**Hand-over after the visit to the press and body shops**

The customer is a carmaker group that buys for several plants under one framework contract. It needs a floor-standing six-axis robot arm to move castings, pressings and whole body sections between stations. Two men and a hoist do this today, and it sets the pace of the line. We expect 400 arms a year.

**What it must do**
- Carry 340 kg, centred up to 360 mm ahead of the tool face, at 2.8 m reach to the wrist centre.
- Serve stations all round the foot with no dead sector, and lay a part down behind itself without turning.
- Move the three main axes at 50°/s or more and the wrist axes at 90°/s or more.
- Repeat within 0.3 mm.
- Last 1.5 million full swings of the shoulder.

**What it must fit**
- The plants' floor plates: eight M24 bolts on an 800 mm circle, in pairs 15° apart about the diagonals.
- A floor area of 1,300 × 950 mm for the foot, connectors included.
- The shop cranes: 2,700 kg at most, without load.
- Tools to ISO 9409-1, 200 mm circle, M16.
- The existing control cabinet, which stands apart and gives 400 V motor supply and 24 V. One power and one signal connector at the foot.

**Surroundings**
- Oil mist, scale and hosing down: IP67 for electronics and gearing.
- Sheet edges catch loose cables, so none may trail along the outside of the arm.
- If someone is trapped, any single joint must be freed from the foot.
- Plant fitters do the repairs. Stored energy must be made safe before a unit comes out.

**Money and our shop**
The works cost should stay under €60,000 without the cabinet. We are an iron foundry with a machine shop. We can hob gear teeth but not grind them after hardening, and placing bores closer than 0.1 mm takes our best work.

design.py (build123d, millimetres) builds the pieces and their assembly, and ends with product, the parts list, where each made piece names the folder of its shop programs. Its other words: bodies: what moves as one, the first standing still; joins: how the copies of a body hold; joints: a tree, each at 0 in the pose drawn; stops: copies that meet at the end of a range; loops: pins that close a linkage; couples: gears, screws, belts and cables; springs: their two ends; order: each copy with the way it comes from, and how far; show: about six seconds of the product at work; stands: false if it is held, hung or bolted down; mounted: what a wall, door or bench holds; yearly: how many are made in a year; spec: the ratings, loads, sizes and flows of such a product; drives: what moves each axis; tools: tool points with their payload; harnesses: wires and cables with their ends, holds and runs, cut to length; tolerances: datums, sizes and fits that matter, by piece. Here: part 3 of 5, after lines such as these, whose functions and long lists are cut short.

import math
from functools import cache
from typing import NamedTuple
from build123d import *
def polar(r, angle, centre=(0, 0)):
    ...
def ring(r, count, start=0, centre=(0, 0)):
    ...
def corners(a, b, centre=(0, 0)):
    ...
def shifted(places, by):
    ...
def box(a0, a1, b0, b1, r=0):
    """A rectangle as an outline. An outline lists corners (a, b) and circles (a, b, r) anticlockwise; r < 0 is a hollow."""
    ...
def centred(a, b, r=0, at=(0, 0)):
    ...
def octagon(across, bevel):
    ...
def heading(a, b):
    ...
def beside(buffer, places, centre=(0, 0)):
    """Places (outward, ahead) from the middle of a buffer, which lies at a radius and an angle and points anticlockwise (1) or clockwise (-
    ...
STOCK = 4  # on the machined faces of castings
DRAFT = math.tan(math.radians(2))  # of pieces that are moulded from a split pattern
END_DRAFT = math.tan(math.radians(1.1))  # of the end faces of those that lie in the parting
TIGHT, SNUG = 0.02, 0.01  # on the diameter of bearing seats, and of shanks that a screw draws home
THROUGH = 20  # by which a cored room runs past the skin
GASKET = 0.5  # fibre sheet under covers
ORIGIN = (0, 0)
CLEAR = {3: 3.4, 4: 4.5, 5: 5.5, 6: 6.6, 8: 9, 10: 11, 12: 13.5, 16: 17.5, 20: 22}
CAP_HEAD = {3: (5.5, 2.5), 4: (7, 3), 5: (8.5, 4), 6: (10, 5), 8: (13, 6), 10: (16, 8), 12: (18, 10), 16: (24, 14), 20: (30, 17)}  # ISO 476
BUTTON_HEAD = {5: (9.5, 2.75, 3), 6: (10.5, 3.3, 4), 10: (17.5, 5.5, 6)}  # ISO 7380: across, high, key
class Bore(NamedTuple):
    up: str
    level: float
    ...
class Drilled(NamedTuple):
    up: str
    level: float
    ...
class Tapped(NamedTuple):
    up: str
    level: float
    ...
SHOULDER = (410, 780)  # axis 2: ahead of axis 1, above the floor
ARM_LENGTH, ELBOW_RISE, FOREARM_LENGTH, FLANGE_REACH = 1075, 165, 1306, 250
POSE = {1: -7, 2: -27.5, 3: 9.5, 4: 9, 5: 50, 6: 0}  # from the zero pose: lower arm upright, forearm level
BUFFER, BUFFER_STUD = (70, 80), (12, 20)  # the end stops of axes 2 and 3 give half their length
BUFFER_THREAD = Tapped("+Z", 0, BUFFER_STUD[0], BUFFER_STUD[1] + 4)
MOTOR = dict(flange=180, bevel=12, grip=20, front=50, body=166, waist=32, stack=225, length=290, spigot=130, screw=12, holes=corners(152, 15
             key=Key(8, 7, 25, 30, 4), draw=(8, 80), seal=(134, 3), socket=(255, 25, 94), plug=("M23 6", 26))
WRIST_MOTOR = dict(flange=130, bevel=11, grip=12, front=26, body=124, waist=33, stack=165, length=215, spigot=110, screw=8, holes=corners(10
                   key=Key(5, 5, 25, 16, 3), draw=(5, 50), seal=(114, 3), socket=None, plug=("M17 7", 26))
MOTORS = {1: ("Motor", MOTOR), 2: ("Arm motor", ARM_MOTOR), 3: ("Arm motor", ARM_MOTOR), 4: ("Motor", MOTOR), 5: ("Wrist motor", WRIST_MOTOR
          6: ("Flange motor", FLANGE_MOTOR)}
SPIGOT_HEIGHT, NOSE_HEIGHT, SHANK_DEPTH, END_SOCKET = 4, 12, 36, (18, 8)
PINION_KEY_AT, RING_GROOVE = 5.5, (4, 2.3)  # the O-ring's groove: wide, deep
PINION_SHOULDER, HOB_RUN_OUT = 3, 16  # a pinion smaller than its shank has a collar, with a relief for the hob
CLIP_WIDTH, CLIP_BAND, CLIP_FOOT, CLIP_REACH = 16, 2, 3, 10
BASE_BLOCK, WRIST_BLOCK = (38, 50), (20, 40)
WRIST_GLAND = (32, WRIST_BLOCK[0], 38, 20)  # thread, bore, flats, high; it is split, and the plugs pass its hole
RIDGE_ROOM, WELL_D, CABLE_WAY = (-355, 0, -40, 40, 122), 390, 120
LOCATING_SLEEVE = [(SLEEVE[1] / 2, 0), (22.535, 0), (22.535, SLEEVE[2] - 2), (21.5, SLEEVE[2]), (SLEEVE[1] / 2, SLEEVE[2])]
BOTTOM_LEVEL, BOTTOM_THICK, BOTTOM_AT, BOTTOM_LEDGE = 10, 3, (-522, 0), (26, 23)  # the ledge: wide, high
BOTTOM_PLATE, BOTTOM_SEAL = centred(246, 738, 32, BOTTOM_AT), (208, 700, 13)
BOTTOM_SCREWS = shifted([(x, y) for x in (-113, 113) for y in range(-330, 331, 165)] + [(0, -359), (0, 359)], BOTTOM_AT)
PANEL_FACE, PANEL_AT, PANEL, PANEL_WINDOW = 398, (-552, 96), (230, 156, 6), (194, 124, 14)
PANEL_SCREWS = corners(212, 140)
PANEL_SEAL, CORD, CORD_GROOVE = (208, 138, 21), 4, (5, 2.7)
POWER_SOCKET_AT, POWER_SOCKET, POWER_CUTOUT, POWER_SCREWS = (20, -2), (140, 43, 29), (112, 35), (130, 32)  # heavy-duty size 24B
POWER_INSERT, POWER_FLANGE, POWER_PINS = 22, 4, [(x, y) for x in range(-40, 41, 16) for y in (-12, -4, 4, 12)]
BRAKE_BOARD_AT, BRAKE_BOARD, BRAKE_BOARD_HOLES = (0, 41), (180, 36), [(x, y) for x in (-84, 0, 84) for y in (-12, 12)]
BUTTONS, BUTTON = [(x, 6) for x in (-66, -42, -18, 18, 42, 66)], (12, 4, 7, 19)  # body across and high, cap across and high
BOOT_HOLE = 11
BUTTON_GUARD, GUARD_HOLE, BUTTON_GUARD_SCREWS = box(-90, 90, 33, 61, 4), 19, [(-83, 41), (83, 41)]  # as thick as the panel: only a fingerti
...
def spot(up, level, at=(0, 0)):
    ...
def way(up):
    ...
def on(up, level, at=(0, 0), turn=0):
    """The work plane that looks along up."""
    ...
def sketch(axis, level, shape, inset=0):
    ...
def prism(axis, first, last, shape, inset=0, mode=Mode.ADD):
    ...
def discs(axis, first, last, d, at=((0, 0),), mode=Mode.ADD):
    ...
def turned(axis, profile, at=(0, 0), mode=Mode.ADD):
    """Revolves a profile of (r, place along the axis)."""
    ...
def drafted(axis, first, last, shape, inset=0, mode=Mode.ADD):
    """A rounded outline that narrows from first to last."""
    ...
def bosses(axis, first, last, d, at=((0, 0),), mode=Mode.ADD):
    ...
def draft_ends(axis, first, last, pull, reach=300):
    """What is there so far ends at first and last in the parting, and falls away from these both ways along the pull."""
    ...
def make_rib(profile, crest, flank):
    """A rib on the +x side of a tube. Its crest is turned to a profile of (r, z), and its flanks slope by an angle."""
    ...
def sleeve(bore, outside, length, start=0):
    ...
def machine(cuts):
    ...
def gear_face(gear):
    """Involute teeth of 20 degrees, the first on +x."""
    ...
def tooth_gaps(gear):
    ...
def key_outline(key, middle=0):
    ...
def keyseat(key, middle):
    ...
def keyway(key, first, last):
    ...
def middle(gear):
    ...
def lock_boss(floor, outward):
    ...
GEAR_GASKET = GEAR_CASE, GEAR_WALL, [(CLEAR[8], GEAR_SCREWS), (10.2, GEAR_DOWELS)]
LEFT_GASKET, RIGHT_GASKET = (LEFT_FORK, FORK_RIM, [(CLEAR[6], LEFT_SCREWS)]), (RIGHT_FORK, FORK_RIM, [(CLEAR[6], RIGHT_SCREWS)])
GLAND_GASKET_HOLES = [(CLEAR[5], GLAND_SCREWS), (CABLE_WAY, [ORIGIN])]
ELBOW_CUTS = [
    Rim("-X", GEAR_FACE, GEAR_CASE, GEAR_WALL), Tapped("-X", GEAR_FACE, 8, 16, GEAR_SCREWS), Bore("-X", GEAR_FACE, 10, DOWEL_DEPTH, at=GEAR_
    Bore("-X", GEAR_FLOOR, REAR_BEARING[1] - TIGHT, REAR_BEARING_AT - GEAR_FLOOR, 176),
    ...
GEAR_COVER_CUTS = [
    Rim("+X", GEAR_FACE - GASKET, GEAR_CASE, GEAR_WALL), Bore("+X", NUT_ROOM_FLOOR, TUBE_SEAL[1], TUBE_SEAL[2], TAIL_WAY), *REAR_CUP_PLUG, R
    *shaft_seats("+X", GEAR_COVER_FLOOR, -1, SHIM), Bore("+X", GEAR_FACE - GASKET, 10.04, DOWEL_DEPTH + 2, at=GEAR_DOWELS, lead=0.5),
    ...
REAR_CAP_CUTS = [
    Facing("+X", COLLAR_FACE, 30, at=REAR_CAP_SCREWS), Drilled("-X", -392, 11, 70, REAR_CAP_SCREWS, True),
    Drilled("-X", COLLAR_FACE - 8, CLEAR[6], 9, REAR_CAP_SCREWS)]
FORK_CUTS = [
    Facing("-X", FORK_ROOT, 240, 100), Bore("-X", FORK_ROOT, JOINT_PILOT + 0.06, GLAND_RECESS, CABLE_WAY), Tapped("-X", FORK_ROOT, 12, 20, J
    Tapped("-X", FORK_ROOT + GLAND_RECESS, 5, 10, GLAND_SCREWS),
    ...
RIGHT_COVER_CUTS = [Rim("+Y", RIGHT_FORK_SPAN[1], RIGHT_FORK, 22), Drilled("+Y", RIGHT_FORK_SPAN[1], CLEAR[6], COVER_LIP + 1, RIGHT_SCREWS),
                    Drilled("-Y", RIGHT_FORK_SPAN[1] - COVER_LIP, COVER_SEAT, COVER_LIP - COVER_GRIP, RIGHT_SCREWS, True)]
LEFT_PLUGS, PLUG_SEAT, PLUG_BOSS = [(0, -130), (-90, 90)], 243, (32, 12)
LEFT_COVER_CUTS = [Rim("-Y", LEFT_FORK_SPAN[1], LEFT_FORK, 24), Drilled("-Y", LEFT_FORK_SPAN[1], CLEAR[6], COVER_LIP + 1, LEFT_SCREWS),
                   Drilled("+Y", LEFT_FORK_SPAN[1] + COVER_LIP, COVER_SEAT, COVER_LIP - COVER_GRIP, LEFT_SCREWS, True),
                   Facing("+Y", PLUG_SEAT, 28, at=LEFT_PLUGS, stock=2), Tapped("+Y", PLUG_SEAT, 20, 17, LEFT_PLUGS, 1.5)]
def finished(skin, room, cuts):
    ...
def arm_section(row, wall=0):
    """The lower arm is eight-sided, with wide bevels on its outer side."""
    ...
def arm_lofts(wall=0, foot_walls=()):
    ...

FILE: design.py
def arm_crown(wall=0):
    side = shifted(ARM_CROWN_SIDE, (wall, -wall))
    with BuildPart() as crown:
        prism("Z", side[0][1], side[-1][1], arm_section(ARM_ROWS[-1], wall))
        prism("Y", -600, 0, ARM_CROWN, wall, Mode.INTERSECT)
        with BuildSketch(Plane.YZ):
            with BuildLine():
                ThreePointArc(*side)
                Polyline(side[-1], (-600, side[-1][1]), (-600, side[0][1]), side[0])
            make_face()
        extrude(amount=300, both=True, mode=Mode.SUBTRACT)
        if wall:
            turned("Y", ARM_RECESS_WALL, HEAD_AT, Mode.SUBTRACT)
    return crown.part


def lower_arm_skin():
    crown, lug = arm_crown(), EYE_SLOT / 2 + EYE_LUG
    with BuildPart() as skin:
        arm_lofts()
        add(crown)
        turned("Y", ARM_HEAD, HEAD_AT)
        turned("Y", ARM_HUB)
        for outline in HUB_LUGS:
            prism("Y", *HUB_LUG_SPAN, outline)
        prism("X", *HUB_GUSSET_SPAN, HUB_GUSSET)
        for buffer in HUB_BUFFERS:
            prism("Y", HUB_LUG_SPAN[0] + 10, HUB_STOP_FACE, beside(buffer, HUB_STOP))
        for buffer in HEAD_BUFFERS:
            prism("Y", HEAD_FLOOR, HEAD_STOP_FACE, beside(buffer, HEAD_STOP, HEAD_AT))
        prism("Y", BALANCER_Y - lug + 2, BALANCER_Y + lug + 30, EYE_LUG_OUTLINE)
        discs("Y", BALANCER_Y, BALANCER_Y - lug - STOCK, EYE_BOSS, [EYE_AT])
        discs("Y", SUPPORT_FACE + 85, SUPPORT_FACE - STOCK, SUPPORT_HUB)
        for y, at in ARM_BOSSES.items():
            discs("Y", y + ARM_BOSS[1], y - STOCK, ARM_BOSS[0], at)
        prism("Y", GUARD_FACE - 100, GUARD_FACE + STOCK, corners(GUARD[0], GUARD[1], GUARD_AT))
        turned("Y", HUB_ROOM, mode=Mode.SUBTRACT)
    return skin.part


def arm_slot(sides):
    """Each end is shaped like the groove of a sheave."""
    rim = (SLOT_LIP + EYE_SLOT) / 2
    with BuildPart() as slot:
        prism("Y", *sides, SLOT_OUTLINE)
        for lip in SLOT_LIPS:
            centre = spot("Y", BALANCER_Y, lip)
            with BuildSketch(Plane(centre, x_dir=way("Z"), z_dir=way("X"))):
                Rectangle(rim, EYE_SLOT + THROUGH, align=(Align.MIN, Align.CENTER))
                with Locations((rim, 0)):
                    Circle(EYE_SLOT / 2, mode=Mode.SUBTRACT)
            revolve(axis=Axis(centre, way("Y")), mode=Mode.SUBTRACT)
    return slot.part


def lower_arm_room():
    crown, slot = arm_crown(ARM_WALL), (BALANCER_Y - EYE_SLOT / 2, BALANCER_Y + EYE_SLOT / 2)
    opening = arm_slot(slot)
    with BuildPart() as room:
        arm_lofts(ARM_WALL, FOOT_WALLS)
        add(crown)
        prism("Y", slot[0], slot[0] - SLOT_WEB_THICK, SLOT_WEB, mode=Mode.SUBTRACT)  # web ahead of the right lug
        prism("Y", slot[1], slot[1] + SLOT_WEB_THICK, SLOT_WEB, mode=Mode.SUBTRACT)
        add(opening)
        for face in EYE_FACES:
            discs("Y", face.level + STOCK * way(face.up).Y, face.level - SLOT_WEB_THICK * way(face.up).Y, face.d - 2 * STOCK, face.at, Mode.SUBTRACT)
        discs("Y", LUG_FACE - THROUGH, HUB_FACE - 60, EYE_CORE, [EYE_AT])
        for buffer in HEAD_BUFFERS:
            prism("Y", HEAD_FLOOR, HEAD_STOP_FACE, beside(buffer, HEAD_STOP_FOOT, HEAD_AT), mode=Mode.SUBTRACT)
        discs("Y", SUPPORT_FACE + SUPPORT_HUB_DEPTH, SUPPORT_FACE - THROUGH, SUPPORT_HUB - STOCK, mode=Mode.SUBTRACT)
        prism("Y", slot[0], SUPPORT_FACE, box(*HUB_WEB), mode=Mode.SUBTRACT)
        discs("Y", SUPPORT_FACE + SUPPORT_HUB_DEPTH + 15, SUPPORT_FACE - THROUGH, SUPPORT_HUB_CORE)
        for y, at in ARM_BOSSES.items():
            discs("Y", y + ARM_BOSS_INSIDE[1], y, ARM_BOSS_INSIDE[0], at, Mode.SUBTRACT)
        prism("Y", GUARD_FACE - 120, GUARD_FACE + THROUGH, corners(*GUARD_WINDOW, GUARD_AT))
        turned("Y", ARM_RECESS, HEAD_AT)
        discs("Y", HEAD_FACE, HEAD_SEAT + THROUGH, CABLE_WAY, [HEAD_AT])
        prism("Y", *ARM_CHANNEL_SPAN, box(*ARM_CHANNEL))
    return room.part


def buffer_seats():
    return [Plane(spot("Y", y, *beside(buffer, [(0, -BUFFER[1] / 2)], centre)), x_dir=way("Y"), z_dir=spot("Y", 0, polar(buffer[2], buffer[1] + 90)))
            for buffers, centre, y in ((HUB_BUFFERS, ORIGIN, HUB_BUFFER_Y), (HEAD_BUFFERS, HEAD_AT, HEAD_BUFFER_Y)) for buffer in buffers]


def make_lower_arm():
    casting = finished(lower_arm_skin(), lower_arm_room(), ARM_CUTS + EYE_FACES + ARM_GAUGES)
    with BuildPart() as arm:
        add(casting)
        with Locations(*buffer_seats()):
            machine([BUFFER_THREAD])
    return arm.part


def collar_section(r):
    """Twelve flats, of which the two in the parting are crowned."""
    turns = ring(r, 12, 15)
    return sorted(turns + ring(turns[2][1] + COLLAR_CROWN, 2, 90), key=lambda p: heading(ORIGIN, p))


def balancer_housing_skin():
    shoulder = BLOCK_GAP - 1
    with BuildPart() as skin:
        prism("Y", -shoulder, shoulder, TRUNNION_BOSS)
        draft_ends("Y", 2 - shoulder, shoulder - 2, "X")
        for d, end in ((TRUNNION_COLLAR, shoulder + STOCK + 1), (TRUNNION_D + 2 * STOCK, shoulder + TRUNNION_LENGTH)):
            discs("Y", -end - 1, end + 1, d)
            draft_ends("Y", -end, end, "X")
        loft([sketch("Z", z, collar_section(r)) for z, r in BALANCER_COLLAR], ruled=True)
        turned("Z", BALANCER_SKIN)
        draft_ends("Z", BALANCER_REAR - END_STOCK, BALANCER_FRONT + END_STOCK, "X")
    return skin.part


def make_balancer_housing():
    return finished(balancer_housing_skin(), make_round(BALANCER_ROOM), BALANCER_CUTS + [COLLAR_HOLES])


def trunnion_block_skin():
    with BuildPart() as skin:
        drafted("Z", BLOCK_WIDTH, -STOCK, BLOCK)
    return skin.part


def trunnion_block_room():
    with BuildPart() as room:
        bosses("Z", -2 * STOCK, BLOCK_CUTS[1].depth - STOCK, 74)
    return room.part


def make_trunnion_block():
    return finished(trunnion_block_skin(), trunnion_block_room(), BLOCK_CUTS)


def rod_eye_skin():
    with BuildPart() as skin:
        for side in (-1, 1):
            drafted("Z", 0, side * EYE_WIDTH / 2, EYE)
    return skin.part


def rod_eye_room():
    return make_round(sleeve(0, EYE_HOLE, 2 * EYE_WIDTH, -EYE_WIDTH))


def make_rod_eye():
    return finished(rod_eye_skin(), rod_eye_room(), EYE_CUTS)


def elbow_housing_skin():
    with BuildPart() as skin:
        turned("X", BARREL)
        prism("X", GEAR_FACE - STOCK, GEAR_FRONT, GEAR_CASE)
        discs("Y", ELBOW_FACE + 2, ELBOW_STOP_FACE, ELBOW_SEAT_D + 3 * STOCK, [AXIS_3], Mode.SUBTRACT)
        discs("Y", ELBOW_FACE + 2, DISC_BACK, DISC_D, [AXIS_3])
        discs("Y", ELBOW_FACE - STOCK, DISC_BACK, ELBOW_SEAT_D, [AXIS_3])
        prism("Y", ELBOW_FACE + 2, DISC_BACK, LEDGE)
        prism("Y", ELBOW_STOP_FACE, DISC_BACK, ELBOW_STOP)
        prism("Y", ELBOW_FACE + 2, DISC_BACK, box(*DISC_LUG))
        prism("Y", ELBOW_GAUGE.level, ELBOW_GAUGE.level + GAUGE_LUG[1], [(*AXIS_3, 3 * GAUGE_LUG[0]), (*ELBOW_GAUGE.at[0], GAUGE_LUG[0])])
        prism("X", *NOSE_BLOCK_SPAN, NOSE_BLOCK)
        discs("X", *BARREL_RIB[2], BARREL_RIB[0], [BARREL_RIB[1]])
        for span in SADDLE_SPANS:
            prism("X", *span, SADDLE)
        for pad in TOP_PADS:
            loft([sketch("Z", TOP_PAD_FOOT, box(*pad, 12), -12), sketch("Z", TOP_PAD_LEVEL, box(*pad, 12))], ruled=True)
        prism("X", *TOP_RIDGE_SPAN, TOP_RIDGE)
        prism("Z", *PAD_LEDGE_SPAN, box(*PAD_LEDGE))
        for ear in TOP_EARS:
            prism("Z", TOP_PAD_FOOT, TOP_EAR_LEVEL, box(*ear, 8))
        prism("Y", ELBOW_FACE + THROUGH, MOTOR_3_SEAT + STOCK, corners(*MOTOR_PLINTH, MOTOR_3))
        prism("X", GEAR_FLOOR - 14, MOTOR_4_SEAT - 1, corners(*MOTOR_PLINTH, MOTOR_4))
        prism("X", GEAR_FLOOR, MOTOR_4_SEAT + STOCK, box(*MOTOR_4_PAD))
        discs("X", GEAR_FLOOR, GEAR_FLOOR + CUP_BOSS[1] + 2, CUP_BOSS[0], [CUP_AT])
        lock_boss(GEAR_FLOOR, 1)
        prism("X", GEAR_FLOOR, MOTOR_4_SEAT + STOCK, box(*BRACKET_PAD))
        prism("Y", PLUG_PAD_FACE - GEAR_WALL, PLUG_PAD_FACE + STOCK, box(*PLUG_PAD))
    return skin.part


def elbow_housing_room():
    with BuildPart() as room:
        loft([sketch("X", x, shape, GEAR_WALL) for x, shape in
              ((GEAR_FACE - THROUGH, GEAR_CASE), (GEAR_FLOOR - GEAR_ROOT_HEIGHT, GEAR_CASE), (GEAR_FLOOR, GEAR_ROOT))], ruled=True)
        turned("X", BARREL_ROOM)
        discs("Y", ELBOW_FACE - THROUGH, ELBOW_ROOM_FLOOR, ELBOW_ROOM_D, [AXIS_3])
        discs("Y", ELBOW_ROOM_FLOOR, DISC_BACK + THROUGH, ELBOW_WAY, [AXIS_3])
        discs("Y", ELBOW_FACE - THROUGH, MOTOR_3_SEAT + THROUGH, PINION_WAY, [MOTOR_3])
        discs("X", GEAR_FACE, MOTOR_4_SEAT + THROUGH, 60, [MOTOR_4])
    return room.part


def make_elbow_housing():
    return finished(elbow_housing_skin(), elbow_housing_room(), ELBOW_CUTS + [ELBOW_GAUGE, NOSE_MARK])


def gear_cover_skin():
    with BuildPart() as skin:
        drafted("X", GEAR_FACE - GASKET + STOCK, GEAR_COVER_BACK, GEAR_CASE)
        bosses("X", GEAR_COVER_FLOOR, COLLAR_FACE - STOCK, COLLAR_D)
        for at, d, deep in COVER_BOSSES:
            bosses("X", GEAR_COVER_FLOOR, GEAR_COVER_FLOOR - deep, d, [at])
        lock_boss(GEAR_COVER_FLOOR, -1)
        bosses("X", GEAR_COVER_FLOOR, GEAR_PLUG_SEAT - STOCK, GEAR_PLUG_BOSS, GEAR_PLUGS)
        bosses("X", GEAR_COVER_FLOOR, COLLAR_FACE - STOCK, COVER_CLIP_BOSS, [COVER_CLIP])
    return skin.part


def gear_cover_room():
    with BuildPart() as room:
        drafted("X", GEAR_FACE + 2 * STOCK, GEAR_COVER_FLOOR, GEAR_CASE, GEAR_WALL)
        bosses("X", GEAR_FACE, NUT_ROOM_FLOOR, NUT_ROOM_D)
        bosses("X", GEAR_FACE, COLLAR_FACE - THROUGH, TAIL_WAY)
    return room.part

def make_gear_cover():
    return finished(gear_cover_skin(), gear_cover_room(), GEAR_COVER_CUTS)


def rear_cap_skin():
    with BuildPart() as skin:
        turned("X", REAR_CAP)
        prism("Y", 0, REAR_CAP[1][0] + THROUGH, REAR_CAP_NOTCH, mode=Mode.SUBTRACT)
    return skin.part


def rear_cap_room():
    with BuildPart() as room:
        turned("X", REAR_CAP_ROOM)
        for y, z in REAR_CAP_SCREWS:
            prism("X", COLLAR_FACE + STOCK, REAR_CAP[-1][1], [(y, z, REAR_CAP_POST), (*polar(REAR_CAP[1][0], heading(ORIGIN, (y, z))), REAR_CAP_POST)],
                  mode=Mode.SUBTRACT)
    return room.part


def make_rear_cap():
    return finished(rear_cap_skin(), rear_cap_room(), REAR_CAP_CUTS)


def forearm_skin(shank=FOREARM_TURNED):
    foot, wide, narrow = STRIP_FOOT[0], STRIP_FOOT[1] / 2, FOREARM_STRIP_WIDTH / 2
    with BuildPart() as skin:
        turned("Z", [(0, shank[0][1]), *shank, *FOREARM_TUBE, *FOREARM_FLANGE, (0, FOREARM_END)])
        strip = loft([sketch("Z", z, [(foot, -wide), (r, -narrow), (r, narrow), (foot, wide)]) for r, z in FOREARM_STRIP], ruled=True, mode=Mode.PRIVATE)
        with PolarLocations(0, 2, FOREARM_STRIP_TURN):
            add(strip)
    return skin.part


def make_forearm():
    with BuildPart() as forearm:
        add(forearm_skin())
        turned("Z", FOREARM_ROOM, mode=Mode.SUBTRACT)
        keyseat(MAIN_KEY, middle(MAIN_WHEEL))
        keyseat(TAB_SLOT, TAB_SLOT_AT)
        machine(FOREARM_CUTS + [FOREARM_MARK])
    return forearm.part


def both_ends(half):
    """The extender's profile, from that of one end."""
    return half + [(r, EXTENDER_LENGTH - z) for r, z in half[::-1]]


def extender_skin():
    rib = make_rib(EXTENDER_RIB, RIB_WIDTH, RIB_FLANK)
    with BuildPart() as skin:
        turned("Z", both_ends([(0, -SPIGOT_HEIGHT), *EXTENDER_END]))
        with PolarLocations(0, RIB_COUNT):
            add(rib)
    return skin.part


def extender_room():
    return make_round(both_ends([(0, -THROUGH), *EXTENDER_PAD]))


def make_extender():
    return finished(extender_skin(), extender_room(), EXTENDER_CUTS)


def wrist_fork_skin():
    with BuildPart() as skin:
        turned("X", FORK_NECK)
        loft([sketch("X", x, [(-w, FORK_CROWN - h), (0, -h), (w, FORK_CROWN - h), (w, h - FORK_CROWN), (0, h), (-w, h - FORK_CROWN)]) for x, w, h in FORK_BODY],
             ruled=True)
        for half, rib in FORK_RIBS.items():
            prism("Z", -half, half, box(*rib))
        loft([sketch("Y", RIGHT_FORK_SPAN[0], RIGHT_FORK, RIGHT_FORK_TAPER), sketch("Y", RIGHT_FORK_SPAN[1] + 12, RIGHT_FORK),
              sketch("Y", RIGHT_FORK_SPAN[1] - STOCK, RIGHT_FORK)], ruled=True)
        prism("Y", LEFT_FORK_SPAN[0], LEFT_FORK_SPAN[1] + STOCK, LEFT_FORK)
        discs("Y", LEFT_FORK_FLOOR, GEAR_LEVEL + STOCK, IDLER_BOSS, [IDLER_AT])
    return skin.part


def wrist_fork_room():
    with BuildPart() as room:
        loft([sketch("Y", y, RIGHT_FORK, FORK_RIM + inset) for y, inset in
              ((RIGHT_FORK_FLOOR + 2, RIGHT_FORK_TAPER), (RIGHT_FORK_SPAN[1] + STOCK, 0), (RIGHT_FORK_SPAN[1] - THROUGH, 0))], ruled=True)
        discs("Y", RIGHT_FORK_FLOOR + 2, RIGHT_FORK_SPAN[1], STUB_BOSS + 10)  # room for the mill round the stub's boss
        discs("Y", RIGHT_FORK_FLOOR - STOCK, 0, STUB_BOSS, mode=Mode.SUBTRACT)
        discs("Y", RIGHT_FORK_FLOOR - STOCK, 0, FORK_CLIP_BOSS, [FORK_CLIP], Mode.SUBTRACT)
        discs("Y", RIGHT_FORK_SPAN[1], RIGHT_FORK_SPAN[0] + 10, STUB_CORE)
        prism("Y", RIGHT_FORK_SPAN[1], MOTOR_5_SEAT - STOCK, box(*MOTOR_ROOM))
        discs("X", FORK_ROOT - THROUGH, MOTOR_5[0], CABLE_WAY)
        discs("Y", 0, GEAR_LEVEL, PINION_WAY, [MOTOR_5])
        prism("Y", LEFT_FORK_FLOOR, LEFT_FORK_SPAN[1] + THROUGH, LEFT_FORK, FORK_RIM)
        turned("Y", DRUM_ROOM)
        discs("Y", LEFT_FORK_FLOOR - SPANDREL_CORE[1], LEFT_FORK_SPAN[1], SPANDREL_CORE[0], SPANDRELS)
        discs("Y", DRUM_SEAT + 28, GEAR_LEVEL + STOCK, 27.6, [IDLER_AT], Mode.SUBTRACT)
    return room.part


def make_wrist_fork():
    return finished(wrist_fork_skin(), wrist_fork_room(), FORK_CUTS + [FORK_MARK])


def right_crown(inset, wall, start):
    """The right cover is crowned across its height and domed toward the forearm."""
    half = 150
    with BuildPart() as crown:
        arcs = [Edge.make_three_point_arc((x, edge + wall, -half), (x, top + wall, 0), (x, edge + wall, half)) for x, edge, top in RIGHT_CROWN]
        loft([Face(Wire([arc, *Wire.make_polygon([arc @ 1, ((arc @ 0).X, -100, half), ((arc @ 0).X, -100, -half), arc @ 0], close=False).edges()]))
              for arc in arcs], ruled=True)
        drafted("Y", start, -300, RIGHT_FORK, inset, Mode.INTERSECT)
    return crown.part


def right_cover_skin():
    face = RIGHT_FORK_SPAN[1]
    crown = right_crown(RIGHT_LEDGE, 0, face)
    with BuildPart() as skin:
        drafted("Y", face + STOCK, face - COVER_LIP, RIGHT_FORK)
        add(crown)
        bosses("Y", face, RIGHT_DISC_FACE, RIGHT_DISC)
    return skin.part


def right_cover_room():
    crown = right_crown(RIGHT_LEDGE + COVER_WALL, COVER_WALL, RIGHT_FORK_SPAN[1] + 2 * STOCK)
    with BuildPart() as room:
        add(crown)
        bosses("Y", RIGHT_FORK_SPAN[1], RIGHT_DISC_FACE + COVER_WALL, RIGHT_DISC - 2 * COVER_WALL)
    return room.part


def make_right_cover():
    return finished(right_cover_skin(), right_cover_room(), RIGHT_COVER_CUTS)


def left_cover_skin():
    with BuildPart() as skin:
        drafted("Y", LEFT_FORK_SPAN[1] - STOCK, LEFT_FORK_SPAN[1] + COVER_LIP, LEFT_FORK)
        loft([sketch("Y", y, LEFT_FORK, inset) for y, inset in LEFT_CROWN], ruled=True)
    return skin.part


def left_cover_room():
    with BuildPart() as room:
        loft([sketch("Y", y, LEFT_FORK, inset) for y, inset in LEFT_CROWN_ROOM], ruled=True)
        discs("Y", PLUG_SEAT - PLUG_BOSS[1], PLUG_SEAT, PLUG_BOSS[0], LEFT_PLUGS, Mode.SUBTRACT)
    return room.part


def make_left_cover():
    return finished(left_cover_skin(), left_cover_room(), LEFT_COVER_CUTS)


def tilt_section(across, bevel):
    """An octagon, of which the two sides in the parting are crowned."""
    return sorted(octagon(across, bevel) + ring(across / 2 + DRAFT * (across / 2 - bevel), 2), key=lambda p: heading(ORIGIN, p))


def tilt_housing_skin():
    with BuildPart() as skin:
        prism("Y", -TILT_RIB_WIDTH, TILT_RIB_WIDTH, TILT_RIB)
        draft_ends("Y", -TILT_RIB_WIDTH / 2, TILT_RIB_WIDTH / 2, "Z")
        loft([sketch("X", x, tilt_section(across, bevel)) for x, across, bevel in TILT_SKIN], ruled=True)
        turned("Y", TILT_LEFT)
        turned("Y", TILT_RIGHT)
        draft_ends("Y", STUB_FACE - TILT_STOCK, TILT_SEAT + TILT_STOCK, "Z")
        turned("X", TILT_COLLAR)
        draft_ends("X", TILT_SKIN[0][0], TILT_FACE + TILT_STOCK, "Z")
    return skin.part


def tilt_housing_room():
    half = TILT_ROOM[1] + END_DRAFT * (TILT_ROOM[3] - TILT_ROOM[4])
    with BuildPart() as room:
        prism("X", TILT_ROOM_END - STOCK, TILT_FACE + THROUGH, box(-half - 1, half + 1, *TILT_ROOM[2:]))
        draft_ends("Y", -half, half, "Z")
        draft_ends("X", TILT_ROOM_END - 1, TILT_FACE + 2 * THROUGH, "Z")
        discs("Y", 0, STUB_FACE - THROUGH, TILT_CABLE_WAY)
    return room.part


def make_tilt_housing():
    return finished(tilt_housing_skin(), tilt_housing_room(), TILT_CUTS + TILT_MARKS)


# ---- Turned pieces and gears
def make_round(profile, cuts=()):
    with BuildPart() as piece:
        turned("Z", profile)
        machine(cuts)
    return piece.part


def shank(motor):
    r, end = (motor["key"].shaft + SNUG) / 2, SHANK_DEPTH - NOSE_HEIGHT - 2
    return [(r, -NOSE_HEIGHT), (r, end - 2), (r - 1, end), (0, end)]


def draw_thread(motor):
    return Tapped("-Z", SHANK_DEPTH - NOSE_HEIGHT, motor["draw"][0], 2 * motor["draw"][0])


def draw_seat(motor):
    """Where the head of the screw bears that draws a shank into the rotor."""
    d, length = motor["draw"]
    return draw_thread(motor).level + 1.5 * d - length


def draw_holes(motor, far):
    d, end = motor["draw"][0], shank(motor)[-1][1]
    return [Drilled("-Z", far, CAP_HEAD[d][0] + 1, draw_seat(motor) - far, flat=True), Drilled("+Z", end, CLEAR[d], end - draw_seat(motor) + 1)]


def pinion_blank(gear, motor):
    neck, collar = min(gear.root - 0.125, motor["nose"] / 2), motor["key"].shaft / 2 + PINION_SHOULDER
    stalk = [(neck, gear.z1 + HOB_RUN_OUT), (collar, gear.z1 + HOB_RUN_OUT), (collar, -NOSE_HEIGHT)] if neck < collar else [(neck, -NOSE_HEIGHT)]
    return [(0, gear.z0), (gear.tip, gear.z0), (gear.tip, gear.z1), (neck, gear.z1), *stalk, *shank(motor)]


def wheel_blank(gear, bore):
    return [(bore / 2 + 1, gear.z0), (gear.tip, gear.z0), (gear.tip, gear.z1), (bore / 2 + 1, gear.z1), (bore / 2, gear.z1 - 1), (bore / 2, gear.z0 + 1)]


def idler_blank():
    seat, width = (IDLER_BEARING[1] - TIGHT) / 2, IDLER_BEARING[2]
    groove = [(seat, 0), (CIRCLIP[1] / 2, 0), (CIRCLIP[1] / 2, -CIRCLIP_SLOT), (seat, -CIRCLIP_SLOT)]
    hub = [(seat, IDLER_HUB[1] + 1), (seat + 1, IDLER_HUB[1]), IDLER_HUB, (IDLER_HUB[0], IDLER.z0)]
    return [*hub, (IDLER.tip, IDLER.z0), (IDLER.tip, IDLER.z1), (seat - 3, IDLER.z1), (seat - 3, width), (seat, width), *groove]


def make_toothed(blank, gear, key=None, wheel=None):
    with BuildPart() as piece:
        turned("Z", blank)
        tooth_gaps(gear)
        if key:
            keyseat(key, middle(wheel))
    return piece.part


def make_wheel(gear, key, tight=0, cuts=()):
    with BuildPart() as wheel:
        turned("Z", wheel_blank(gear, key.shaft - tight))
        tooth_gaps(gear)
        keyway(key, gear.z0, gear.z1)
        machine(cuts)
    return wheel.part


def make_shanked(profile, motor, gear=None):
    with BuildPart() as piece:
        turned("Z", profile)
        if gear:
            tooth_gaps(gear)
        keyseat(motor["key"], PINION_KEY_AT)
        machine(draw_holes(motor, profile[0][1]))
    return piece.part


def make_motor_pinion():
    return make_shanked(pinion_blank(PINION, MOTOR), MOTOR, PINION)


def make_forearm_pinion():
    return make_shanked(pinion_blank(FIRST_PINION, MOTOR), MOTOR, FIRST_PINION)


def make_tilt_pinion():
    return make_shanked(pinion_blank(TILT_PINION, WRIST_MOTOR), WRIST_MOTOR, TILT_PINION)


def make_main_shaft():
    return make_toothed(MAIN_SHAFT, MAIN_PINION, SECOND_KEY, SECOND_WHEEL)


def make_lay_shaft():
    return make_toothed(LAY_SHAFT, SECOND_PINION, SMALL_KEY, FIRST_WHEEL)


def make_idler_gear():
    return make_toothed(idler_blank(), IDLER)


def make_main_gear():
    return make_wheel(MAIN_WHEEL, MAIN_KEY, MAIN_TIGHT, MAIN_GEAR_CUTS)


def make_second_gear():
    return make_wheel(SECOND_WHEEL, SECOND_KEY)


def make_first_gear():
    return make_wheel(FIRST_WHEEL, SMALL_KEY)


def make_tilt_gear():
    return make_wheel(TILT_WHEEL, SMALL_KEY, TILT_TIGHT, TILT_GEAR_CUTS)


def tube_profile(size):
    """Chamfered outside for its seat and its seal, and inside for the harness."""
    inner, outer, length = size[0] / 2, size[1] / 2, size[2]
    end = [(inner, 4), (inner + 2.5, 0), (outer - 1, 0), (outer, 2)]
    return end + [(r, length - z) for r, z in end[::-1]]


def make_cable_tube():
    return make_round(tube_profile(CABLE_TUBE))


def make_elbow_tube():
    return make_round(tube_profile(ELBOW_TUBE))


def make_eccentric_cup():
    return make_round(ECCENTRIC_CUP, CUP_CUTS)


def make_locating_sleeve():
    return make_round(LOCATING_SLEEVE)


def make_support_shaft():
    return make_round(SUPPORT_SHAFT, [SUPPORT_PULLER])


def make_elbow_cover(profile=ELBOW_COVER, cuts=(COVER_JACKS,)):
    with BuildPart() as cover:
        turned("Z", profile)
        bosses("Z", ELBOW_COVER[-1][1] + 1, ELBOW_COVER[6][1], JACK_BOSS, COVER_JACKS.at)
        machine(cuts)
    return cover.part


def make_eye_shaft():
    return make_round(EYE_SHAFT, EYE_SHAFT_CUTS + [EYE_SHAFT_FLAT])


def make_eye_spacer():
    return make_round(EYE_SPACER)


def make_gear_spacer():
    return make_round(WHEEL_SPACER)


def make_idler_pin():
    return make_round(IDLER_PIN, IDLER_PIN_CUTS)


def make_bearing_stub():
    return make_round(STUB, STUB_CUTS)


def make_balancer_cap():
    return make_round(BALANCER_CAP, BALANCER_CAP_CUTS)


def make_piston_rod():
    return make_round(ROD, ROD_CUTS)


def make_piston():
    return make_round(PISTON, PISTON_CUTS)


def make_guide_tube():
    return make_round(GUIDE_TUBE, GUIDE_TUBE_CUTS)


def make_tool_flange():
    return make_round(TOOL_FLANGE, TOOL_FLANGE_CUTS + [FLANGE_MARK])


def make_outer_spring():
    return make_round(sleeve(OUTER_SPRING["outer"] - 2 * OUTER_SPRING["wire"], OUTER_SPRING["outer"], OUTER_SPRING["fitted_length"]))


def make_inner_spring():
    return make_round(sleeve(INNER_SPRING["outer"] - 2 * INNER_SPRING["wire"], INNER_SPRING["outer"], INNER_SPRING["fitted_length"]))


# ---- Sheet pieces and boards
def make_plate(shape, thick, holes=(), windows=(), cuts=()):
    with BuildPart() as plate:
        if isinstance(shape, list):
            prism("Z", 0, thick, shape)
        else:
            discs("Z", 0, thick, shape)
        for d, at in holes:
            discs("Z", 0, thick, d, at, Mode.SUBTRACT)
        for window in windows:
            prism("Z", 0, thick, window, mode=Mode.SUBTRACT)
        machine(cuts)
    return plate.part


def make_bottom_plate():
    return make_plate(BOTTOM_PLATE, BOTTOM_THICK, [(CLEAR[6], BOTTOM_SCREWS)])


def make_connector_panel():
    holes = [(CLEAR[6], PANEL_SCREWS), (BOOT_HOLE, shifted(BUTTONS, BRAKE_BOARD_AT))]
    return make_plate(centred(*PANEL[:2], 6), PANEL[2], holes, [centred(*POWER_CUTOUT, 2, POWER_SOCKET_AT)], PANEL_CUTS)


def make_button_guard():
    return make_plate(BUTTON_GUARD, PANEL[2], BUTTON_GUARD_HOLES)


def make_ring_cover():
    d, thick, clear = RING_COVER
    return make_plate(d, thick, [(CLEAR[6], RING_SCREWS)], [octagon(MOTOR["flange"] + 2 * clear, MOTOR["bevel"])])


def make_cable_guard():
    return make_plate(centred(*GUARD[:2], 8), GUARD[2], [(CLEAR[6], GUARD_SCREWS)], cuts=GUARD_CUTS)


def make_rear_plate():
    return make_plate(REAR_PLATE, REAR_PLATE_THICK, [(REAR_PLATE_HOLE, [(0, 0)])], cuts=REAR_PLATE_CUTS)


def make_gland_plate():
    return make_plate(*GLAND_PLATE, [(CLEAR[5], GLAND_SCREWS)], cuts=[GLAND_THREAD])


def gasket_window(shape, width):
    return [(a, b, r - width) for a, b, r in shape]


def make_gasket(shape, width, holes):
    return make_plate(shape, GASKET, holes, [gasket_window(shape, width)])


def make_gear_gasket():
    return make_gasket(*GEAR_GASKET)


def make_left_gasket():
    return make_gasket(*LEFT_GASKET)


def make_right_gasket():
    return make_gasket(*RIGHT_GASKET)


def make_gland_gasket():
    return make_plate(GLAND_PLATE[0], GASKET, GLAND_GASKET_HOLES)


def make_stop_pin():
    return make_plate(STOP_PIN, STOP_PIN_THICK, cuts=STOP_PIN_CUTS)


def make_measuring_board():
    return make_plate(centred(*MEASURING_BOARD), BOARD_THICK, [(BOARD_HOLE, MEASURING_BOARD_HOLES)])


def make_brake_board():
    return make_plate(centred(*BRAKE_BOARD), BOARD_THICK, [(BOARD_HOLE, BRAKE_BOARD_HOLES)])


def angle_section(foot, height, thick):
    """An L, bent to an inner radius of one thickness."""
    return [(2 * thick, 2 * thick, 2 * thick), (foot, 0), (foot, thick), (2 * thick, 2 * thick, -thick), (thick, height), (0, height)]


def make_bracket(size):
    with BuildPart() as bracket:
        prism("Y", -size["width"] / 2, size["width"] / 2, angle_section(size["foot"], size["height"], size["thick"]))
        discs("Z", 0, size["thick"], CLEAR[6], size["holes"], Mode.SUBTRACT)
        for d, at in size["eyes"]:
            discs("X", 0, size["thick"], d, at, Mode.SUBTRACT)
    return bracket.part


def make_cable_bracket():
    return make_bracket(BRACKET)

def make_tall_bracket():
    return make_bracket(TALL_BRACKET)


def make_plug_bracket():
    return make_bracket(PLUG_BRACKET)


def make_board_tray():
    wide, deep, lip, thick = TRAY
    with BuildPart() as tray:
        prism("X", -wide / 2, wide / 2, angle_section(deep, lip, thick))
        discs("Y", 0, thick, CLEAR[6], shifted(TRAY_SCREWS + [EARTH_AT], (0, -TRAY_LEVEL)), Mode.SUBTRACT)
        machine(TRAY_CUTS)
    return tray.part


# ---- Bought parts, modelled simply
def grown(profile, play=0.05):
    """A stepped profile with play all round."""
    pairs = list(zip(profile, profile[1:] + profile[:1]))
    hand = math.copysign(90, sum(a[0] * b[1] - a[1] * b[0] for a, b in pairs))
    outward = [heading(a, b) - hand for a, b in pairs]
    moved = [polar(play, outward[k], polar(play, outward[k - 1], p)) for k, p in enumerate(profile)]
    return [(max(r, 0), h) for r, h in moved]


def hexagon(flats):
    return ring(flats / math.sqrt(3), 6)


@cache
def make_cap_screw(d, length):
    across, key = CAP_HEAD[d]
    with BuildPart() as screw:
        turned("Z", [(0, -length), (d / 2 - 0.4, -length), (d / 2, 0.4 - length), (d / 2, 0), (across / 2, 0), (across / 2, 0.9 * d),
                     (across / 2 - 0.09 * d, d), (0, d)])
        prism("Z", 0.45 * d, d, hexagon(key), mode=Mode.SUBTRACT)
    return screw.part


@cache
def make_button_screw(d, length):
    across, high, key = BUTTON_HEAD[d]
    with BuildPart() as screw:
        turned("Z", [(0, -length), (d / 2 - 0.5, -length), (d / 2, 0.5 - length), (d / 2, 0), (across / 2, 0), (across / 2, 0.15 * high),
                     (0.45 * across, 0.4 * high), (0.24 * across, high), (0, high)])
        prism("Z", 0.4 * high, high, hexagon(key), mode=Mode.SUBTRACT)
    return screw.part


def make_pan_screw():
    return make_round([(0, -16), (3, -16), (3, 0), (6, 0), (6, 2), (3.7, 4.6), (0, 4.6)])


def make_socketed(profile, key):
    top = max(h for _, h in profile)
    with BuildPart() as piece:
        turned("Z", profile)
        prism("Z", top - 0.6 * key, top, hexagon(key), mode=Mode.SUBTRACT)
    return piece.part


def make_set_screw(d, length):
    return make_socketed([(0, -length), (d / 2 - 0.6, -length), (d / 2, 0.6 - length), (d / 2, 0), (0, 0)], d / 2)


def make_nut():
    return make_plate(hexagon(18), 10.8, [(12, [(0, 0)])])


def make_clip_nut():
    with BuildPart() as nut:
        prism("Z", 0, 5.2, hexagon(10))
        discs("Z", 0, 7, 9.4)
        discs("Z", 0, 7, 6, mode=Mode.SUBTRACT)
    return nut.part


def make_diamond_pin():
    with BuildPart() as pin:
        prism("Z", 0, 2 * DOWEL_DEPTH, DIAMOND)
        discs("Z", 0, DOWEL_DEPTH - 1, 2 * DOWEL_DEPTH)
        turned("Z", COVER_DOWEL, mode=Mode.INTERSECT)
    return pin.part


def make_circlip():
    bore, outside, thick = CIRCLIP
    return make_plate(outside, thick, [(bore, [ORIGIN])], [box(0, outside, -CIRCLIP_GAP / 2, CIRCLIP_GAP / 2)])


def make_buffer():
    (r, length), (stud, deep) = (BUFFER[0] / 2, BUFFER[1]), (BUFFER_STUD[0] / 2, BUFFER_STUD[1])
    return make_round([(0, -deep), (stud, -deep), (stud, 0), (r, 0), (r, length - 12), (r - 5, length), (0, length)])


def make_lock_nut():
    thread, across, thick = LOCK_NUT
    wide, deep = NUT_SLOT
    return make_plate(across, thick, [(thread, [ORIGIN])], [corners(wide, wide, p) for p in ring(across / 2 - deep + wide / 2, 4)])


def make_tab_washer():
    """One tab lies in the shaft's slot, one is bent into a slot of the nut."""
    bore, across, thick = TAB_WASHER
    floor, half = LOCK_NUT[1] / 2 - NUT_SLOT[1] + 0.2, NUT_SLOT[0] / 2 - 0.2
    with BuildPart() as washer:
        turned("Z", sleeve(bore, across, thick))
        prism("Z", 0, thick, box(TAB_SLOT.shaft / 2 - TAB_SLOT.sunk + 0.3, bore / 2 + 1, 0.2 - TAB_SLOT.w / 2, TAB_SLOT.w / 2 - 0.2))
        prism("Z", 0, thick, box(bore / 2, floor + thick, -half, half))
        prism("Z", 0, 5 * thick, box(floor, floor + thick, -half, half))
    return washer.part


def make_standoff():
    with BuildPart() as standoff:
        prism("Z", 0, STANDOFF, hexagon(5.5))
        discs("Z", 0, -4, 3)
        discs("Z", STANDOFF - 7, STANDOFF, 3, mode=Mode.SUBTRACT)
    return standoff.part


def make_key(key):
    with BuildPart() as piece:
        prism("X", key.shaft / 2 - key.sunk, key.shaft / 2 - key.sunk + key.h, key_outline(key))
    return piece.part


@cache
def make_bearing(size, tapered=False):
    """The outer ring, and the inner ring with its rollers as one band. A tapered outer ring has its back on z = 0."""
    bore, outside, width = size
    steps = [(0.5, 0), (0.72, 1)] if tapered else [(0.3, 0), (0.3, 0.15), (0.7, 0.15), (0.78, 0.5), (0.7, 0.85), (0.3, 0.85), (0.3, 1)]
    race = [(bore / 2 + f * (outside - bore) / 2, h * width) for f, h in steps]
    track = race if tapered else [(race[2][0], 0), *race[2:5], (race[2][0], width)]
    outer = make_round([(r + 0.04, h) for r, h in track] + [(outside / 2 - 0.6, width), (outside / 2, width - 0.6), (outside / 2, 0.6), (outside / 2 - 0.6, 0)])
    return outer, make_round(race + [(bore / 2 + 0.6, width), (bore / 2, width - 0.6), (bore / 2, 0.6), (bore / 2 + 0.6, 0)])


def make_seal(size):
    shaft, outside, width = size
    section = [(0.25, 0), (1, 0), (1, 1), (0.72, 1), (0.72, 0.3), (0.4, 0.3), (0.4, 0.9), (0.25, 0.9), (0, 0.75), (0, 0.65)]
    return make_round([(shaft / 2 + f * (outside - shaft) / 2, h * width) for f, h in section])


def make_o_ring(size):
    with BuildPart() as cord:
        Torus(sum(size) / 2, size[1] / 2)
    return cord.part


def make_cord(size):
    """It hugs the inner wall of its groove."""
    path = sketch("Z", 0, centred(*size), (CORD_GROOVE[0] - CORD) / 2).outer_wire()
    with BuildPart() as cord:
        sweep(Face(Wire.make_circle(CORD / 2, Plane(path @ 0, z_dir=path % 0))), path)
    return cord.part


def make_reducer_case(case, carrier, cuts):
    with BuildPart() as piece:
        turned("Z", case)
        turned("Z", grown(carrier), mode=Mode.SUBTRACT)
        machine(cuts)
    return piece.part


def make_centre_gear(gear, hub):
    across, bore, length = hub
    with BuildPart() as piece:
        extrude(gear_face(gear), gear.z1 - gear.z0, dir=(0, 0, 1))
        discs("Z", gear.z0 - length, gear.z0, across)
        discs("Z", gear.z0 - length, gear.z1, bore, mode=Mode.SUBTRACT)
    return piece.part


def make_tilt_input():
    with BuildPart() as shaft:
        turned("Z", TILT_INPUT)
        keyseat(SMALL_KEY, GEAR_LEVEL - TILT_SEAT + middle(TILT_WHEEL))
    return shaft.part


def rotor_profile(motor):
    """Shaft, magnets, brake disc and resolver."""
    nose, drum, stack, shaft = motor["nose"] / 2, 0.3 * motor["body"], motor["stack"], motor["nose"] / 3
    steps = [(nose, motor["front"]), (drum, stack - 25), (shaft, stack - 10), (drum, stack - 4), (shaft, stack + 20), (nose, stack + 36)]
    levels = [-NOSE_HEIGHT] + [h for _, h in steps]
    return [(0, levels[0]), *[p for (r, top), low in zip(steps, levels) for p in ((r, low), (r, top))], (0, levels[-1])]


def motor_sockets(motor):
    """The mouths of the power and the resolver socket."""
    if motor["socket"]:
        level, aside, out = motor["socket"]
        return [on("+X", out, (side * aside, level)) for side in (1, -1)]
    return [on("+Z", motor["length"] + END_SOCKET[1], (0, side * END_SOCKET[0])) for side in (1, -1)]


def make_motor_stator(motor):
    with BuildPart() as stator:
        prism("Z", 0, motor["front"], octagon(motor["flange"], motor["bevel"]))
        discs("Z", motor["grip"], motor["front"], 3 * motor["screw"], motor["holes"], Mode.SUBTRACT)
        prism("Z", 0, motor["stack"], octagon(motor["body"], motor["waist"]))
        cover = [(motor["stack"], 4), (motor["length"] - 12, 4), (motor["length"], 28)]
        loft([sketch("Z", z, octagon(motor["body"] - less, motor["waist"] - 1)) for z, less in cover], ruled=True)
        discs("Z", 0, -SPIGOT_HEIGHT, motor["spigot"])
        discs("Z", 0, motor["grip"], CLEAR[motor["screw"]], motor["holes"], Mode.SUBTRACT)
        turned("Z", sleeve(motor["seal"][0] - 1, motor["seal"][0] - 1 + 2 * RING_GROOVE[0], RING_GROOVE[1]), mode=Mode.SUBTRACT)
        for mouth, d in zip(motor_sockets(motor), (motor["plug"][1], 18)):
            extrude(Face(Wire.make_circle(d / 2, mouth)), 14, dir=-mouth.z_dir)
        turned("Z", grown(rotor_profile(motor)), mode=Mode.SUBTRACT)
    return stator.part


def make_motor_rotor(motor):
    with BuildPart() as rotor:
        turned("Z", rotor_profile(motor))
        machine([Bore("-Z", -NOSE_HEIGHT, motor["key"].shaft, SHANK_DEPTH, lead=0.5), draw_thread(motor)])
        keyway(motor["key"], -NOSE_HEIGHT, SHANK_DEPTH - NOSE_HEIGHT)
    return rotor.part


def clip_centre(d):
    return d / 2 + CLIP_BAND + CLIP_REACH, d / 2 + CLIP_BAND


def make_clip(d):
    with BuildPart() as clip:
        prism("Z", 0, CLIP_FOOT, box(-8, clip_centre(d)[0], -CLIP_WIDTH / 2, CLIP_WIDTH / 2))
        discs("Y", -CLIP_WIDTH / 2, CLIP_WIDTH / 2, d + 2 * CLIP_BAND - 0.2, [clip_centre(d)])
        discs("Y", -CLIP_WIDTH, CLIP_WIDTH, d, [clip_centre(d)], Mode.SUBTRACT)
        discs("Z", 0, CLIP_FOOT, 6.4, mode=Mode.SUBTRACT)
    return clip.part


def make_gland(size):
    thread, bore, flats, high = size
    with BuildPart() as gland:
        turned("Z", [(0, -8), (thread / 2, -8), (thread / 2, high), (0, high)])
        prism("Z", 0, 5, hexagon(flats))
        prism("Z", 10, high - 3, hexagon(flats))
        discs("Z", -8, high, bore, mode=Mode.SUBTRACT)
    return gland.part


def make_power_socket():
    long, wide = POWER_CUTOUT
    with BuildPart() as socket:
        prism("Z", 0, POWER_FLANGE, centred(*POWER_SOCKET[:2], 4))
        prism("Z", 0, POWER_SOCKET[2], centred(long + 8, POWER_SOCKET[1], 4))
        prism("Z", 0, -POWER_INSERT, centred(long - 2, wide - 1, 2))
        prism("Z", 16, POWER_SOCKET[2], centred(long, wide, 2), mode=Mode.SUBTRACT)
        discs("Z", 16, 26, 2.5, POWER_PINS)
        discs("Z", 0, POWER_FLANGE, CLEAR[4], corners(*POWER_SCREWS), Mode.SUBTRACT)
    return socket.part


def make_button():
    with BuildPart() as button:
        prism("Z", 0, BUTTON[1], centred(BUTTON[0], BUTTON[0]))
        discs("Z", 0, BUTTON[3], BUTTON[2])
    return button.part


def make_battery():
    with BuildPart() as battery:
        prism("Z", 0, BATTERY[2], centred(*BATTERY[:2], 4))
        prism("Z", 0, BATTERY_LUG, [(*p, 6) for p in BATTERY_SCREWS])
        discs("Z", 0, BATTERY_LUG, CLEAR[3], BATTERY_SCREWS, Mode.SUBTRACT)
    return battery.part


# ---- Where everything sits
def seat(frame, up, level, at=(0, 0), turn=0):
    return frame * on(up, level, at, turn).location


def seats(frame, up, level, places):
    return [seat(frame, up, level, at) for at in places]


def meshed(gear, at, turn, mate, mate_at):
    """The turn at which a mate's teeth fall into a gear's gaps."""
    line = heading(at, mate_at)
    return line + 180 + (180 + (line - turn) * gear.teeth) / mate.teeth


IN_BASE, IN_FRAME = Rot(0, 0, -POSE[1]), Location()
IN_ARM = Pos(spot("Y", 0, SHOULDER)) * Rot(0, POSE[2], 0)
IN_ELBOW = IN_ARM * Pos(0, 0, ARM_LENGTH) * Rot(0, POSE[3], 0) * Pos(0, 0, ELBOW_RISE)
IN_FOREARM = seat(IN_ELBOW, "+X", 0, turn=POSE[4])
IN_WRIST = IN_ELBOW * Rot(POSE[4], 0, 0) * Pos(FOREARM_LENGTH, 0, 0)
IN_TILT = IN_WRIST * Rot(0, POSE[5], 0)
IN_HAND = seat(IN_TILT, "+X", FLANGE_REACH - FLANGE_THICK)
IN_FLANGE = IN_HAND * Rot(0, 0, POSE[6])
IN_BALANCER = Pos(spot("Y", BALANCER_Y, TRUNNION)) * Rot(0, 90 - BALANCER_TILT, 0)
IN_PANEL = seat(IN_BASE, "+Y", PANEL_FACE, PANEL_AT, 180)
IN_TRAY = seat(IN_PANEL, "+Y", TRAY_LEVEL)
IN_BRAKE_BOARD, IN_MEASURING_BOARD = seat(IN_PANEL, "+Z", -STANDOFF - BOARD_THICK, BRAKE_BOARD_AT), seat(IN_TRAY, "+Z", TRAY[3] + STANDOFF, MEASURING_BOARD_AT)
IN_GUARD = seat(IN_ARM, "+Y", GUARD_FACE, GUARD_AT)
IN_BLOCKS = [seat(IN_FRAME, up, BALANCER_Y + side * BLOCK_GAP, TRUNNION) for up, side in (("-Y", -1), ("+Y", 1))]
IN_BRACKETS = [seat(IN_FRAME, "+Z", FLOOR_PAD, at, turn) for at, turn in FRAME_BRACKETS] + [seat(IN_GUARD, "-Z", 0, *GUARD_BRACKET)]
IN_BRACKETS += [seat(IN_ELBOW, "+X", MOTOR_4_SEAT, ELBOW_BRACKET_AT, 90)]
BRACKET_CLIPS = [size["clip"] for size in (TALL_BRACKET, BRACKET, BRACKET, TALL_BRACKET)]
IN_PLUG_BRACKET = seat(IN_ELBOW, "+Y", PLUG_PAD_FACE, PLUG_BRACKET_AT, 180)
IN_GLAND_PLATES = [seat(IN_ELBOW, "-X", COLLAR_FACE - GASKET, turn=20), seat(IN_WRIST, "-X", FORK_ROOT + GLAND_RECESS - GASKET, turn=20)]
MOTOR_SEATS = {1: (IN_FRAME, "+Z", MOTOR_1_SEAT, MOTOR_1), 2: (IN_FRAME, "+Y", LEFT_OUTER, SHOULDER), 3: (IN_ELBOW, "+Y", MOTOR_3_SEAT, MOTOR_3),
               4: (IN_ELBOW, "+X", MOTOR_4_SEAT, MOTOR_4), 5: (IN_WRIST, "-Y", MOTOR_5_SEAT, MOTOR_5), 6: (IN_TILT, "-X", MOTOR_6_SEAT, ORIGIN)}
IN_MOTOR = {axis: seat(*MOTOR_SEATS[axis], turn) for axis, turn in {1: 0, 2: -90, 3: 0, 4: -90, 5: 0, 6: 180}.items()}
MAIN_TURN = meshed(MAIN_WHEEL, ORIGIN, POSE[4], MAIN_PINION, MAIN_SHAFT_AT)
LAY_TURN = meshed(SECOND_WHEEL, MAIN_SHAFT_AT, MAIN_TURN, SECOND_PINION, LAY_SHAFT_AT)
IDLER_TURN = meshed(TILT_WHEEL, ORIGIN, -POSE[5], IDLER, IDLER_AT)
IN_ROTOR = {axis: seat(*MOTOR_SEATS[axis]) for axis in (2, 6)} | {axis: seat(*MOTOR_SEATS[axis], meshed(*stage, MOTOR_SEATS[axis][3])) for axis, stage in {
    1: (TURN_GEAR, ORIGIN, 0, PINION), 3: (ELBOW_GEAR, AXIS_3, 0, PINION), 4: (FIRST_WHEEL, LAY_SHAFT_AT, LAY_TURN, FIRST_PINION),
    5: (IDLER, IDLER_AT, IDLER_TURN, TILT_PINION)}.items()}
IN_MAIN_SHAFT, IN_LAY_SHAFT = seat(IN_ELBOW, "+X", 0, MAIN_SHAFT_AT, MAIN_TURN), seat(IN_ELBOW, "+X", 0, LAY_SHAFT_AT, LAY_TURN)
IN_CUPS = [seat(IN_ELBOW, up, floor, CUP_AT, CUP_TURN) for up, floor in (("-X", GEAR_FLOOR), ("+X", GEAR_COVER_FLOOR))]
PLATE_BACK = BALANCER_REAR - REAR_PLATE_THICK
SUPPORT_BEARING_AT, EYE_BEARING_AT = seat(IN_ARM, "+Y", SUPPORT_FACE), seat(IN_ARM, "+Y", BALANCER_Y - ROLLER_BEARING[2] / 2, EYE_AT)


def shaft_bearings(shaft, size):
    return [seat(shaft, "-Z", GEAR_FLOOR + size[2]), seat(shaft, "+Z", GEAR_COVER_FLOOR - size[2])]


def motor_screws(motor, *axes):
    return [place for axis in axes for place in seats(IN_MOTOR[axis], "+Z", motor["grip"], motor["holes"])]


def motor_rings(*axes):
    return [seat(IN_MOTOR[axis], "+Z", RING_GROOVE[1] / 2) for axis in axes]


def face_ring(name, reducer):
    up, level, _ = FACE_RINGS[name]
    return {f"{name} O-ring": [seat(reducer, up, level) * Pos(0, 0, -RING_GROOVE[1] / 2)]}


def rotor(axis, pinion):
    """A rotor with its keyed pinion and the screw that draws this home."""
    (name, motor), size = MOTORS[axis], "Pinion" if axis < 5 else "Wrist pinion"
    place = IN_ROTOR[axis]
    return {f"{name} rotor": [place], pinion: [place], f"{size} key": [seat(place, "+Z", PINION_KEY_AT)],
            f"{size} screw": [seat(place, "-Z", draw_seat(motor))]}


def gland_plate(k):
    plate, thick = IN_GLAND_PLATES[k], GLAND_PLATE[1]
    return {"Gland plate": [plate], "Gland gasket": [seat(plate, "+Z", -GASKET)], "Gland plate screw": seats(plate, "+Z", thick, GLAND_SCREWS),
            "Wrist gland": [seat(plate, "+Z", thick)], "Wrist potting": [seat(plate, "+Z", thick + WRIST_GLAND[3] / 3 - WRIST_BLOCK[1] / 2)]}


def bracket_clip(k, turn):
    return seat(IN_BRACKETS[k], "-X", 0, (0, BRACKET_CLIPS[k]), turn)


CLIPS = dict(well=bracket_clip(0, 180), shoulder=bracket_clip(1, 190), branch=seat(IN_FRAME, "+Z", FLOOR_PAD, FRAME_CLIP, 180), arm=bracket_clip(2, 90),
             head=seat(IN_ARM, "-Y", HEAD_FLOOR, HEAD_CLIP, 5), elbow=bracket_clip(3, 90),
             cover=seat(IN_ELBOW, "-X", COLLAR_FACE, COVER_CLIP, -90), fork=seat(IN_WRIST, "-Y", RIGHT_FORK_FLOOR, FORK_CLIP, -90))
CLIP_SCREWS = {name: place * Pos(0, 0, CLIP_FOOT) for name, place in CLIPS.items()}
CLIP_NUTS = [seat(bracket, "+X", BRACKET["thick"], (0, clip)) for bracket, clip in zip(IN_BRACKETS, BRACKET_CLIPS)]
SPRINGS = {"Outer spring": ROD_START, "Inner spring": ROD_START + PISTON_STEP}
